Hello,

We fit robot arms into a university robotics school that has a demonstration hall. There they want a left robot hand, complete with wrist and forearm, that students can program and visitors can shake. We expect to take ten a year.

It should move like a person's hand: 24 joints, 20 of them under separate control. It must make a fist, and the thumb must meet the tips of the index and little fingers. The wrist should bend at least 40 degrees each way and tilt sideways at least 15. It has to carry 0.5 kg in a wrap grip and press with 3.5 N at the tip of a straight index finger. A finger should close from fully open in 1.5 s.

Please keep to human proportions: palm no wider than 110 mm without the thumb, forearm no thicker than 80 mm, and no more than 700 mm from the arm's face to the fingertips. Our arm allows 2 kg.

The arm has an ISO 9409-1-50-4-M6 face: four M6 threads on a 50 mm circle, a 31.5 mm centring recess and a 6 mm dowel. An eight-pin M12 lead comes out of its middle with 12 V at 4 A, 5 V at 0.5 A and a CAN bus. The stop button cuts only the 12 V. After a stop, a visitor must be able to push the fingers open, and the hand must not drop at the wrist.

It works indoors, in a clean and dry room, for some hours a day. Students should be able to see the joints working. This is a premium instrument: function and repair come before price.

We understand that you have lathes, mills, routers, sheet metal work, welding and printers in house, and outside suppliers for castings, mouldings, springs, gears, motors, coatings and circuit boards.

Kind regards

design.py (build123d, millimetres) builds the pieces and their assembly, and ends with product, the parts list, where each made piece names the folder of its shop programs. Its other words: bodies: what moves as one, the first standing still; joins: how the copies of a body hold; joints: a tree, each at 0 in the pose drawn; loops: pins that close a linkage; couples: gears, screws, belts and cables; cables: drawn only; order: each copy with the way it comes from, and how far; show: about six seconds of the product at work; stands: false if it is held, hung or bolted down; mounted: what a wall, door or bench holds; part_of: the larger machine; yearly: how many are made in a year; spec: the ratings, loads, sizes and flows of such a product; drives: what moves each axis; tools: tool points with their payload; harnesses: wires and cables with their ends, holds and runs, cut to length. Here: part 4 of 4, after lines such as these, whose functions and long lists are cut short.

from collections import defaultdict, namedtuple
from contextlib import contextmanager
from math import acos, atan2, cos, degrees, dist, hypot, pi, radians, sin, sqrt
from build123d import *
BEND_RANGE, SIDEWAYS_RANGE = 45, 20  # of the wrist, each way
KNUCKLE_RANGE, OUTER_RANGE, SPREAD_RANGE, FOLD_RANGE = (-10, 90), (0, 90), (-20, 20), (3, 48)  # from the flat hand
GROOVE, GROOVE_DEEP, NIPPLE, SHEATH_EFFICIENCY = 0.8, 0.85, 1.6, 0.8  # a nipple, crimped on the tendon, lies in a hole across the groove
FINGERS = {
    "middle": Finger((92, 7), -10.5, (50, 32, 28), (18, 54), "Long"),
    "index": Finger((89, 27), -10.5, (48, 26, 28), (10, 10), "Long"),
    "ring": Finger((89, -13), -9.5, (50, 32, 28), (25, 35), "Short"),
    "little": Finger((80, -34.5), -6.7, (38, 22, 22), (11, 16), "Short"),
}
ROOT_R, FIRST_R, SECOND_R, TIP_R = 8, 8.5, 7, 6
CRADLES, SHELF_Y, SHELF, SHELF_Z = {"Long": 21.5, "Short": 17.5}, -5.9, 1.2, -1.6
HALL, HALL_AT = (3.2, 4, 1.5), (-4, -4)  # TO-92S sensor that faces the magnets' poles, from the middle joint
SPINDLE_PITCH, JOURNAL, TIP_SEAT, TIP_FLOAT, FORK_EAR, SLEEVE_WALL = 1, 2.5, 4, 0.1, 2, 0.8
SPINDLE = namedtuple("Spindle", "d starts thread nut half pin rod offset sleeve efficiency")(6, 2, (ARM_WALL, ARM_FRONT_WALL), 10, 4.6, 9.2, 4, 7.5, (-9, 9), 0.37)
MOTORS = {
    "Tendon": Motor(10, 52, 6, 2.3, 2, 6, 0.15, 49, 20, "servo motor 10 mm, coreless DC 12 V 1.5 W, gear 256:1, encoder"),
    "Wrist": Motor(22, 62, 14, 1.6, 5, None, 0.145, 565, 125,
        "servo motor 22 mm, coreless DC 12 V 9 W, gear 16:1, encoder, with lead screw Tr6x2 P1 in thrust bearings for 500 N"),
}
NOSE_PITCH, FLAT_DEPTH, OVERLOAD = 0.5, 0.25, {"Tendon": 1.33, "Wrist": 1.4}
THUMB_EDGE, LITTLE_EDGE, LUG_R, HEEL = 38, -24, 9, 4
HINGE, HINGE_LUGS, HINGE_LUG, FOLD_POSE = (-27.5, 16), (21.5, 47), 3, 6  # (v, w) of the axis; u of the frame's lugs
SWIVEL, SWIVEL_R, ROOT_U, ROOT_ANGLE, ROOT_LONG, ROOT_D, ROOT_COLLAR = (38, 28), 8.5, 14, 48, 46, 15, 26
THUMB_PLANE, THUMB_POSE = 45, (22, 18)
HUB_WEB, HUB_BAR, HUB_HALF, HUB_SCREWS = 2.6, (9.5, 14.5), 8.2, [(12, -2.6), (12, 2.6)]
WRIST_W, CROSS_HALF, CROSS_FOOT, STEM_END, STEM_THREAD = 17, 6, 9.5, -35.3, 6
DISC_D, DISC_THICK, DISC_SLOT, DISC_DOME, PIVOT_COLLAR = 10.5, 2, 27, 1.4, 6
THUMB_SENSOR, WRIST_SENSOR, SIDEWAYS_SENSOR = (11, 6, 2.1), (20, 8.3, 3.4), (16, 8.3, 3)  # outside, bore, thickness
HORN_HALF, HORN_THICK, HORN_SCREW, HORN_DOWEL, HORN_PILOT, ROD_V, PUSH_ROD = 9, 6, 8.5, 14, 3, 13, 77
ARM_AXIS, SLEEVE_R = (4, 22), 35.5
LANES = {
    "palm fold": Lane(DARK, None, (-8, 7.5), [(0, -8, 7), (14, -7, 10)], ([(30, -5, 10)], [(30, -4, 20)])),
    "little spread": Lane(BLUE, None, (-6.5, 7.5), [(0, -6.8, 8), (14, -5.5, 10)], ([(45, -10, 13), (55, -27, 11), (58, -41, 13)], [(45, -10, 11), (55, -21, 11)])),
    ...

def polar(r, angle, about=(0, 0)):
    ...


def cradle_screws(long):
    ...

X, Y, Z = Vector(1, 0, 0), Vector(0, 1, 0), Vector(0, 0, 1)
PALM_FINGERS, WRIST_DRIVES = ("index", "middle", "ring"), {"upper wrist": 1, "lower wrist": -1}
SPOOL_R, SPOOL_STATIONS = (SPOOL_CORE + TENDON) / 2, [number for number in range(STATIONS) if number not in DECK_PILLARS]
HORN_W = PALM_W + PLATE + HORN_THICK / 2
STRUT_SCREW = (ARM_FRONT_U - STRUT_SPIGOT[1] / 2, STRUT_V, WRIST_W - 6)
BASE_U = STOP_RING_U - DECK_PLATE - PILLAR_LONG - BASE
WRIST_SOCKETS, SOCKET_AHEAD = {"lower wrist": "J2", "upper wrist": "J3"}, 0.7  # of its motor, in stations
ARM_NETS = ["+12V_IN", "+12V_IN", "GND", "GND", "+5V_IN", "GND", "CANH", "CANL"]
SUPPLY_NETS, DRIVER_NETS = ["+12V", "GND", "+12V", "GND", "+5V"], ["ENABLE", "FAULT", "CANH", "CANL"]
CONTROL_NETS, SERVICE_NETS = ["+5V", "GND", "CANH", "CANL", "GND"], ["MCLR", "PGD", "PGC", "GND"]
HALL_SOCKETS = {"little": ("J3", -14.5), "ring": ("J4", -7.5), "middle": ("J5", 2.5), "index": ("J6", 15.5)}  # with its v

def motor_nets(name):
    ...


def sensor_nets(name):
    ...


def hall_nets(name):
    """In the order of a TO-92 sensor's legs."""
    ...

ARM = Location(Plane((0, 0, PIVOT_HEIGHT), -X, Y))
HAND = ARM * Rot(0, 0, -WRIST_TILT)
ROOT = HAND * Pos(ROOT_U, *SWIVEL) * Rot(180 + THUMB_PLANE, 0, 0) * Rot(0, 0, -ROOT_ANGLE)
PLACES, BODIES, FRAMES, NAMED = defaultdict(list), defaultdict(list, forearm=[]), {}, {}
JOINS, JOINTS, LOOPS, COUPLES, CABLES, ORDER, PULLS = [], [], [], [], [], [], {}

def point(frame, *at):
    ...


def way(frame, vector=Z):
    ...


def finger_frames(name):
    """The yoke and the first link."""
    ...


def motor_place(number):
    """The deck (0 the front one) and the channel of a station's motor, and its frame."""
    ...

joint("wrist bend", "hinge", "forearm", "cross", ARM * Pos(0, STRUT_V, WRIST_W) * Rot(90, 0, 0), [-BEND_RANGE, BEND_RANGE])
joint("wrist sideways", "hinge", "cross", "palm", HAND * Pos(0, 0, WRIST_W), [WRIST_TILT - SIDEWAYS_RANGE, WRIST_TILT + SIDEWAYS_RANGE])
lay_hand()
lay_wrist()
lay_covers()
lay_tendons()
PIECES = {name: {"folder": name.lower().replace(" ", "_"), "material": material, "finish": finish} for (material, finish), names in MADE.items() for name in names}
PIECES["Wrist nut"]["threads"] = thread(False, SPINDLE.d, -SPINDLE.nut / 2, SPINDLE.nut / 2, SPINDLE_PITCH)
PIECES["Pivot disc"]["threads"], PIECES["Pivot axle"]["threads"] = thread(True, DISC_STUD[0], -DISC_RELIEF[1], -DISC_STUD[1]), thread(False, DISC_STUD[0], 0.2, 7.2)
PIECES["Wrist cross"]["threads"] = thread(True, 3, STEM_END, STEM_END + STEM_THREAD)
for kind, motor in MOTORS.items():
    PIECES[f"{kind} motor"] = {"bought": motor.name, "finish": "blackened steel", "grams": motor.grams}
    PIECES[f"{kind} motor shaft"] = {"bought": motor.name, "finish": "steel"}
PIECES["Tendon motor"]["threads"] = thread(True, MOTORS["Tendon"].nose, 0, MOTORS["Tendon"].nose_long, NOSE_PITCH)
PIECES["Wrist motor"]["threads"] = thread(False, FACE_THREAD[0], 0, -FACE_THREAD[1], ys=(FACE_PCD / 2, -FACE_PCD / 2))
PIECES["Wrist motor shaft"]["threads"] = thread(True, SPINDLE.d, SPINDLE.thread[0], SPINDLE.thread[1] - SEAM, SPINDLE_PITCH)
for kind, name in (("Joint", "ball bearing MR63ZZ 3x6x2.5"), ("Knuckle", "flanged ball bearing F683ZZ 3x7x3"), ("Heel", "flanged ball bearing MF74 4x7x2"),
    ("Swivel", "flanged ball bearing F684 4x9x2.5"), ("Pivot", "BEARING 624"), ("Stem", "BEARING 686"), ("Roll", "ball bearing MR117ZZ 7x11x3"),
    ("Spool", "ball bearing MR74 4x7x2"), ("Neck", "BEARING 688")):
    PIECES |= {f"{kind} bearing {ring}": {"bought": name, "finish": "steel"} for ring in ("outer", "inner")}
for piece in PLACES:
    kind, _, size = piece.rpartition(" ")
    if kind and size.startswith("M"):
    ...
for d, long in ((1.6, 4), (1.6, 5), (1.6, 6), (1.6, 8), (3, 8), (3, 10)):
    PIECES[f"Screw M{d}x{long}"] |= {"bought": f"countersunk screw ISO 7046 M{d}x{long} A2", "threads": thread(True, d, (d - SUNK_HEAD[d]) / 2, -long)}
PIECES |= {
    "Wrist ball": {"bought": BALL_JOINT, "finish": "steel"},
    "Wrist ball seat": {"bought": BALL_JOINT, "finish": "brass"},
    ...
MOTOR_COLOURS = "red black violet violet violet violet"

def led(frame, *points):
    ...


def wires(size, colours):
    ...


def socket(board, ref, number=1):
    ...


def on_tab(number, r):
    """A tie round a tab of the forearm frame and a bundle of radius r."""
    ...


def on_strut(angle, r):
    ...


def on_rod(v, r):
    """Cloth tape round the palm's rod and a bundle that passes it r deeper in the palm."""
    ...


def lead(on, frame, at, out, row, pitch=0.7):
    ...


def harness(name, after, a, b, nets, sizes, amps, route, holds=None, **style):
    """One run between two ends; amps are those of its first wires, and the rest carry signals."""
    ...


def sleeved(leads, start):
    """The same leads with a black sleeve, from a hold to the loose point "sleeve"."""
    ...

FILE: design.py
def wrist_motor_leads(name, *points):
    ends = socket("Forearm", WRIST_SOCKETS[name]), lead(NAMED[f"{name} motor"][0], ARM, (-166, WRIST_DRIVES[name] * ROD_V, 17), (1, 0, -1), Y, 1)
    return harness(f"{name} motor", "Forearm board-1", *ends, motor_nets(name), wires(28, MOTOR_COLOURS), [1, 1], [85, *led(ARM, *points)])

def tendon_motor_leads(name, number):
    """They leave the middle of the motor's tail, so that it screws in past a pillar and may end at any angle."""
    deck, channel, frame = motor_place(number)
    ends = socket("Driver", f"J{channel + 1}", deck + 1), lead(NAMED[f"{name} motor"][0], frame, (0, 0, -MOTORS["Tendon"].long), -Z, Y)
    return harness(f"{name} motor", ("@tendon drives", "@base")[deck], *ends, motor_nets(f"ch{channel + 1}"), wires(32, MOTOR_COLOURS), [0.2, 0.2], [28, point(frame, -9, 3, -58)])


def along_bundle(*places):
    """Points inside the bundle of sheaths, from the forearm board back to the places on the forearm's axis."""
    return led(ARM, (-115, 4, -1), (-140, 3, 4), (-168, 2, 11), *[(u, *ARM_AXIS) for u in places])


def finger_sensor_leads(name, colours, short, rod, long, *palm):
    (yoke, first), cradle = finger_frames(name), CRADLES[FINGERS[name].cradle]
    notch = point(first, FINGERS[name].links[0] + cradle_screws(cradle)[1][0], SHELF_Y - 1.5, 3.2)
    ends = socket("Control", HALL_SOCKETS[name][0]) | {"after": "Control board-1"}, {"board": NAMED[f"{name} board"], "ref": "J1", "out": way(first, (-0.95, -0.3, 0))}
    nets = [a if a == b else f"{a}>{b}" for a, b in zip(sensor_nets(name), sensor_nets("joint"))]
    route = [short, "rod", long, *led(HAND, *palm), point(yoke, 1, 5, 5), point(first, 0, -7, -1), "hold", 5.9]
    hold = {"by": "glue", "on": NAMED[f"{name} cradle"], "at": notch, "along": way(first, X)}
    return harness(f"{name} sensor", "Dowel 2x60-1", *ends, nets, wires(32, colours), [], route, {"hold": hold, "rod": rod})


def hall_leads(name):
    """From the finger board, over the front crossbar, to the sensor's legs."""
    end = finger_frames(name)[1] * Pos(FINGERS[name].links[0], 0, 0)
    pads = {"board": NAMED[f"{name} board"], "ref": "J2", "out": way(end, (0.6, -0.8, 0))}
    legs = lead(NAMED[f"{name} Hall"], FRAMES[f"{name} Hall"], (-HALL[0] / 2, 0, 0.9), (-2, 0, 0.6), Y)
    route = [18, *led(end, (-14, -8.5, 6.3), (-8.5, -9.3, 6))] if name == "index" else [CRADLES[FINGERS[name].cradle] - 5.5, point(end, -8.5, -9.3, 5.5)]
    return harness(f"{name} Hall", f"@{name} anchor plate", pads, legs, hall_nets("raw"), wires(32, "violet violet violet"), [], route, dressed=True)


def thumb_hall_leads():
    """Through the hollow root, then in a loop over the first link. The socket has its ground last, the sensor in the middle."""
    sockets, legs = sensor_nets("thumb outer"), hall_nets("thumb outer")
    ends = socket("Control", "J7") | {"fitted_in_place": True}, lead(NAMED["thumb Hall"], FRAMES["thumb Hall"], (-HALL[0] / 2, 0, 0.9), (-2, 1, 0.4), -Y)
    route = [101, *led(HAND, (13, 21, 10), (12, 25, 19)), *led(ROOT, (-5, 0, 0), (10, 0, 0), (32, 0, 0), (38, -4, 4)), "hub", 38, *led(ROOT, (49, -13, 4), (55, -14, 4))]
    hold = {"by": "glue", "on": "Thumb hub-1", "at": point(ROOT, ROOT_LONG - 1, -HUB_WEB - 0.8, 4.8), "along": way(ROOT, X)}
    rows = [[signal, f"a.{k}", f"b.{legs.index(signal) + 1}", *wires(32, "white"), 0.02] for k, signal in enumerate(sockets, 1)]
    return harness("thumb outer sensor", "Control board-1", *ends, [], [], [], route, {"hub": hold}) | {"wires": rows}


def service_lead():
    """A ribbon that lies flat along the strut; from the strut's head on its wires are peeled apart, so that they follow both axes of the wrist."""
    ends, head = (socket("Forearm", "J7"), socket("Control", "J2")), {"by": "glue", "on": "Strut-1", "at": point(ARM, -1, -25, 6.3), "along": way(ARM, X)}
    flat = {"via": ["a", 39, *led(ARM, (-61, -14, 0), (-50, -17, 5)), "tie", 36, point(ARM, -15, -23.5, 9), "head"], "cover": "bonded"}
    holds = {"tie": on_strut(-120, 0.6) | {"row": way(ARM, (0, *polar(1, -30)))}, "head": head | {"row": way(ARM, (0, *polar(1, -30)))}}
    return harness("service lead", "Control board-1", *ends, SERVICE_NETS, 4 * ["AWG30 flex blue"], [], [], holds) | {"runs": [flat, ["head", 45, point(HAND, 16, -23, 8), "b"]]}


HARNESSES = [
    *map(tendon_motor_leads, LANES, SPOOL_STATIONS),
    finger_sensor_leads("index", "red white black", 8, on_rod(14.5, 1.7), 65, (80, 21, 4), (84, 28.5, 4.2)),
    finger_sensor_leads("middle", "red white black", 8, on_rod(3.8, 1.7), 65, (84, 10, 4.5)),
    finger_sensor_leads("ring", "red white black", 9, on_rod(-6.5, -1.7), 65),
    finger_sensor_leads("little", "violet white blue", 9, on_rod(-14.5, -1.7), 57, (80.5, -20, 4.6)),
    *map(hall_leads, FINGERS),
    thumb_hall_leads(),
    wrist_motor_leads("lower wrist", (-104, -12, -0.5), (-115, -16, 1), (-140, -18, 10)),
    wrist_motor_leads("upper wrist", (-104, 19, -0.5), (-115, 14, 0.5), (-140, 11, 8)),
    harness("arm leads", "Arm socket-1", socket("Forearm", "J1") | {"fitted_in_place": True}, lead("Arm socket-1", ARM, (BASE_U + 8, *ARM_AXIS), X, Y, 1.4), ARM_NETS,
        wires(24, "red red black black orange blue yellow green"), 4 * [2] + 2 * [0.5], [272, point(ARM, -104, 4, -3.5), *along_bundle(-195, -275)], cover="ties"),
    {
        "name": "driver supply",
        "after": "@base",
        "ends": {"a": socket("Forearm", "J4"), "b": socket("Driver", "J10", 1), "c": socket("Driver", "J10", 2)},
        "holds": {"fork": {"at": point(ARM, -198, *ARM_AXIS), "along": -way(ARM, X)}},
        "runs": [["a", 145, point(ARM, -80, -3, -4), *along_bundle(), "fork"], ["fork", 35, "b"], ["fork", 165, point(ARM, -290, *ARM_AXIS), "c"]],
        "wires": [[SUPPLY_NETS[pin - 1], f"a.{pin}", f"{end}.{k}", size, amps] for end, pins in (("b", (1, 2, 5)), ("c", (3, 4, 5)))
            for k, (pin, size, amps) in enumerate(zip(pins, [*wires(24, "red black"), *wires(28, "orange")], (1.5, 1.5, 0.1)), 1)],
    },
    harness("driver bus", "@tendon drives", socket("Forearm", "J5"), socket("Driver", "J11"), DRIVER_NETS, wires(28, "violet grey yellow green"), [],
        [175, point(ARM, -80, 9, -1), *along_bundle(-200)], cover="twisted"),
    harness("rear driver bus", "@base", socket("Driver", "J12"), socket("Driver", "J11", 2), DRIVER_NETS, wires(28, "violet grey yellow green"), [],
        [170, point(ARM, -275, *ARM_AXIS)], cover="twisted"),
    harness("control bus", "Control board-1", socket("Forearm", "J6"), socket("Control", "J1"), CONTROL_NETS, wires(30, "red grey yellow blue grey"), 2 * [0.2],
        [34, point(ARM, -60, 16, 1), "tie", 75, point(ARM, -29, 15, 13), point(HAND, 0, 9.5, 8.5)], {"tie": on_tab(0, 1.2)}),
    service_lead(),
    sleeved(harness("thumb sensor", "@forearm", socket("Forearm", "J9"), lead("Thumb sensor-1", HAND, (-LUG_R - THUMB_SENSOR[2], SWIVEL[0] + 4.3, SWIVEL[1]), -X, Z),
        sensor_nets("thumb"), wires(32, "black blue black"), [], [27, point(ARM, -56, 22, 3), "tie", 55, point(ARM, -25, 21, 18), "sleeve", 15],
        {"tie": on_tab(1, 0.8), "sleeve": {"at": point(HAND, -15, 33, 22), "along": way(HAND, (0.2, 0.87, 0.45))}}, cover="twisted"), "tie"),
    harness("wrist sensor", "@forearm", socket("Forearm", "J8"), lead("Wrist sensor-1", ARM, (-WRIST_SENSOR[0] / 2, -28.7, WRIST_W), -X, Z),
        sensor_nets("wrist"), wires(32, "black blue black"), [], [35, *led(ARM, (-56, -19, 3), (-47, -24.5, 9.5)), "tie", 28], {"tie": on_strut(185, 0.8)}, cover="twisted"),
    harness("sideways sensor", "@forearm", socket("Forearm", "J10"), lead("Sideways sensor-1", FRAMES["Sideways sensor"], (*polar(SIDEWAYS_SENSOR[0] / 2, 205), 1.5), (-2, -1, -1), Y),
        sensor_nets("sideways"), wires(32, "black blue black"), [], [33, point(ARM, -56, -9.5, 3), "tie", 42, point(ARM, -22, -10.5, 19)], {"tie": on_strut(-15, 0.8)}, cover="twisted"),
    # The palm hangs on ball bearings; this strand takes a person's static charge past them to the forearm.
    harness("bonding strand", NAMED["strut screw"], {"on": NAMED["strut screw"], "by": "ring M3", "at": point(ARM, *STRUT_SCREW), "out": way(ARM, (0.9, 0.44, 0)), "row": -way(ARM)},
        {"on": "Pivot disc-1", "by": "solder", "at": point(ARM, *polar(-DISC_DOME, DISC_SLOT), -1.6), "out": way(ARM, (*polar(-1, DISC_SLOT), 0)), "after": "Pivot disc-1"},
        ["FRAME"], ["AWG30 flex grey"], [], [64, *led(ARM, (-29, -13, 4), (-15, -8, -2))]),
]


def geared(kind, ratio, efficiency):
    """A drive's figures at its joint."""
    rated = MOTORS[kind].torque * ratio * efficiency
    return {"rated": round(rated, 2), "peak": round(OVERLOAD[kind] * rated, 2), "speed": round(6 * MOTORS[kind].rpm / ratio)}


def screwed(lever, slant):
    """The same, where a lead screw pushes a lever that stands off square by slant at the end of its range."""
    return geared("Wrist", 2 * pi * lever / (SPINDLE.starts * SPINDLE_PITCH), SPINDLE.efficiency * cos(radians(slant)))


DRIVES = [
    *[{"joint": name, "by": NAMED[f"{name} motor"]} | geared("Tendon", pull.r / SPOOL_R, SHEATH_EFFICIENCY) for name, pull in PULLS.items()],
    # Both wrist motors work on both axes: together for the bend, against each other for sideways. So each axis is rated with one motor's thrust.
    # In the bend the controller allows no more than that, to spare the stem bearing.
    {"joint": "wrist bend", "by": NAMED["upper wrist motor"]} | (bend := screwed(HORN_W - WRIST_W, BEND_RANGE)) | {"peak": bend["rated"]},
    {"joint": "wrist sideways", "by": NAMED["lower wrist motor"]} | screwed(ROD_V, SIDEWAYS_RANGE),
]


def gesture(seconds, thumb, index, middle, ring, little, fold=FOLD_RANGE[0], bend=0, sideways=0):
    move = {"palm fold": fold - FOLD_POSE, "wrist bend": bend, "wrist sideways": sideways}
    move |= {f"thumb {axis}": angle - posed for axis, angle, posed in zip(("opposition", "roll", "sideways", "bend", "tip"), thumb, (0, 0, 0, *THUMB_POSE))}
    for name, angles in (("index", index), ("middle", middle), ("ring", ring), ("little", little)):
        move |= {f"{name} {axis}": angle - posed for axis, angle, posed in zip(("knuckle", "outer", "spread"), angles, (*FINGERS[name].pose, 0))}
    return {"move": move, "seconds": seconds}


product = {
    "name": "Tendon-driven robot hand with wrist and forearm",
    "yearly": 10,
    "part_of": "robot arm",
    "stands": False,
    "mounted": ["Flange-1"],
    "pieces": PIECES,
    "bodies": BODIES,
    "joins": JOINS,
    "joints": JOINTS,
    "loops": LOOPS,
    "couples": COUPLES,
    "drives": DRIVES,
    "tools": [{"on": NAMED["index tip"], "at": point(FRAMES["index tip"], FINGERS["index"].links[2] - TIP_R, 0, 0), "payload_kg": 0.5}],
    "order": ORDER,
    # The arm feeds the socket in the base: 12 V, 4 A for the motors, which its stop button cuts, and 5 V, 0.5 A for the logic, which stays on.
    # 12 V: fuse (4 A) on the forearm board, its twin bridge for the wrist motors, and by "driver supply" the nine bridges of each driver board.
    #   Each bridge chops at its motor's peak: 1.3 A (wrist), 0.15 A (tendons); the controllers hold the mean to the rated current.
    #   Each sleeps unless the forearm board holds ENABLE; it lets go after 100 ms without commands, and the digits can then be pushed open.
    # 5 V: fuse (0.5 A) on the forearm board, then "driver supply" and "control bus".
    # 3.3 V: made on each board, for its controller and sensors. Every motor's six leads carry its winding and its encoder.
    # The digits' Hall sensors end on the control board, the three potentiometers on the forearm board; the four controllers share one CAN bus.
    # The tendon joints get their zero with the hand laid in a gauge; the counts are stored at power-down, and checked against these sensors.
    "harnesses": HARNESSES,
    "cables": CABLES,
    "show": [
        gesture(1.1, (0, -30, -12, -15, 0), (0, 0, 18), (0, 0, 6), (0, 0, -8), (0, 0, -20), bend=-25, sideways=20),  # open and spread
        gesture(0.6, (0, 0, 12, -15, 0), (0, 0, 20), (0, 0, 18), (0, 0, 15), (0, 0, 8), sideways=20),  # swing the fingers
        gesture(1.1, (55, 0, 0, 20, 15), (50, 35, 5), (5, 5, 0), (5, 5, -3), (5, 5, -8)),  # pinch
        gesture(1.1, (68, 30, 0, 40, 30), (0, 0, 10), (0, 0, 8), (0, 0, 6), (50, 30, -15), fold=45),  # thumb to little finger
        gesture(0.8, (10, 0, 0, 10, 10), (10, 10, 0), (10, 10, 0), (10, 10, 0), (10, 10, -8)),
        gesture(1.2, (10, 0, 0, 30, 70), (85, 85, 3), (85, 85, 2), (85, 85, 0), (80, 80, -8), bend=30),  # fist
        gesture(1.1, (0, 0, 0, 30, 25), (20, 25, 0), (22, 50, 0), (30, 40, 0), (20, 25, -3), sideways=-8),  # shake hands
    ],
    # An estimate: the hand with its drives, wrist and forearm, and the arm's adapter cup.
    "spec": {"grams": 740 + 650 + 100, "volts": 12, "watts": 50, "mates": [["Flange-1", "PCD 50"]]},
}
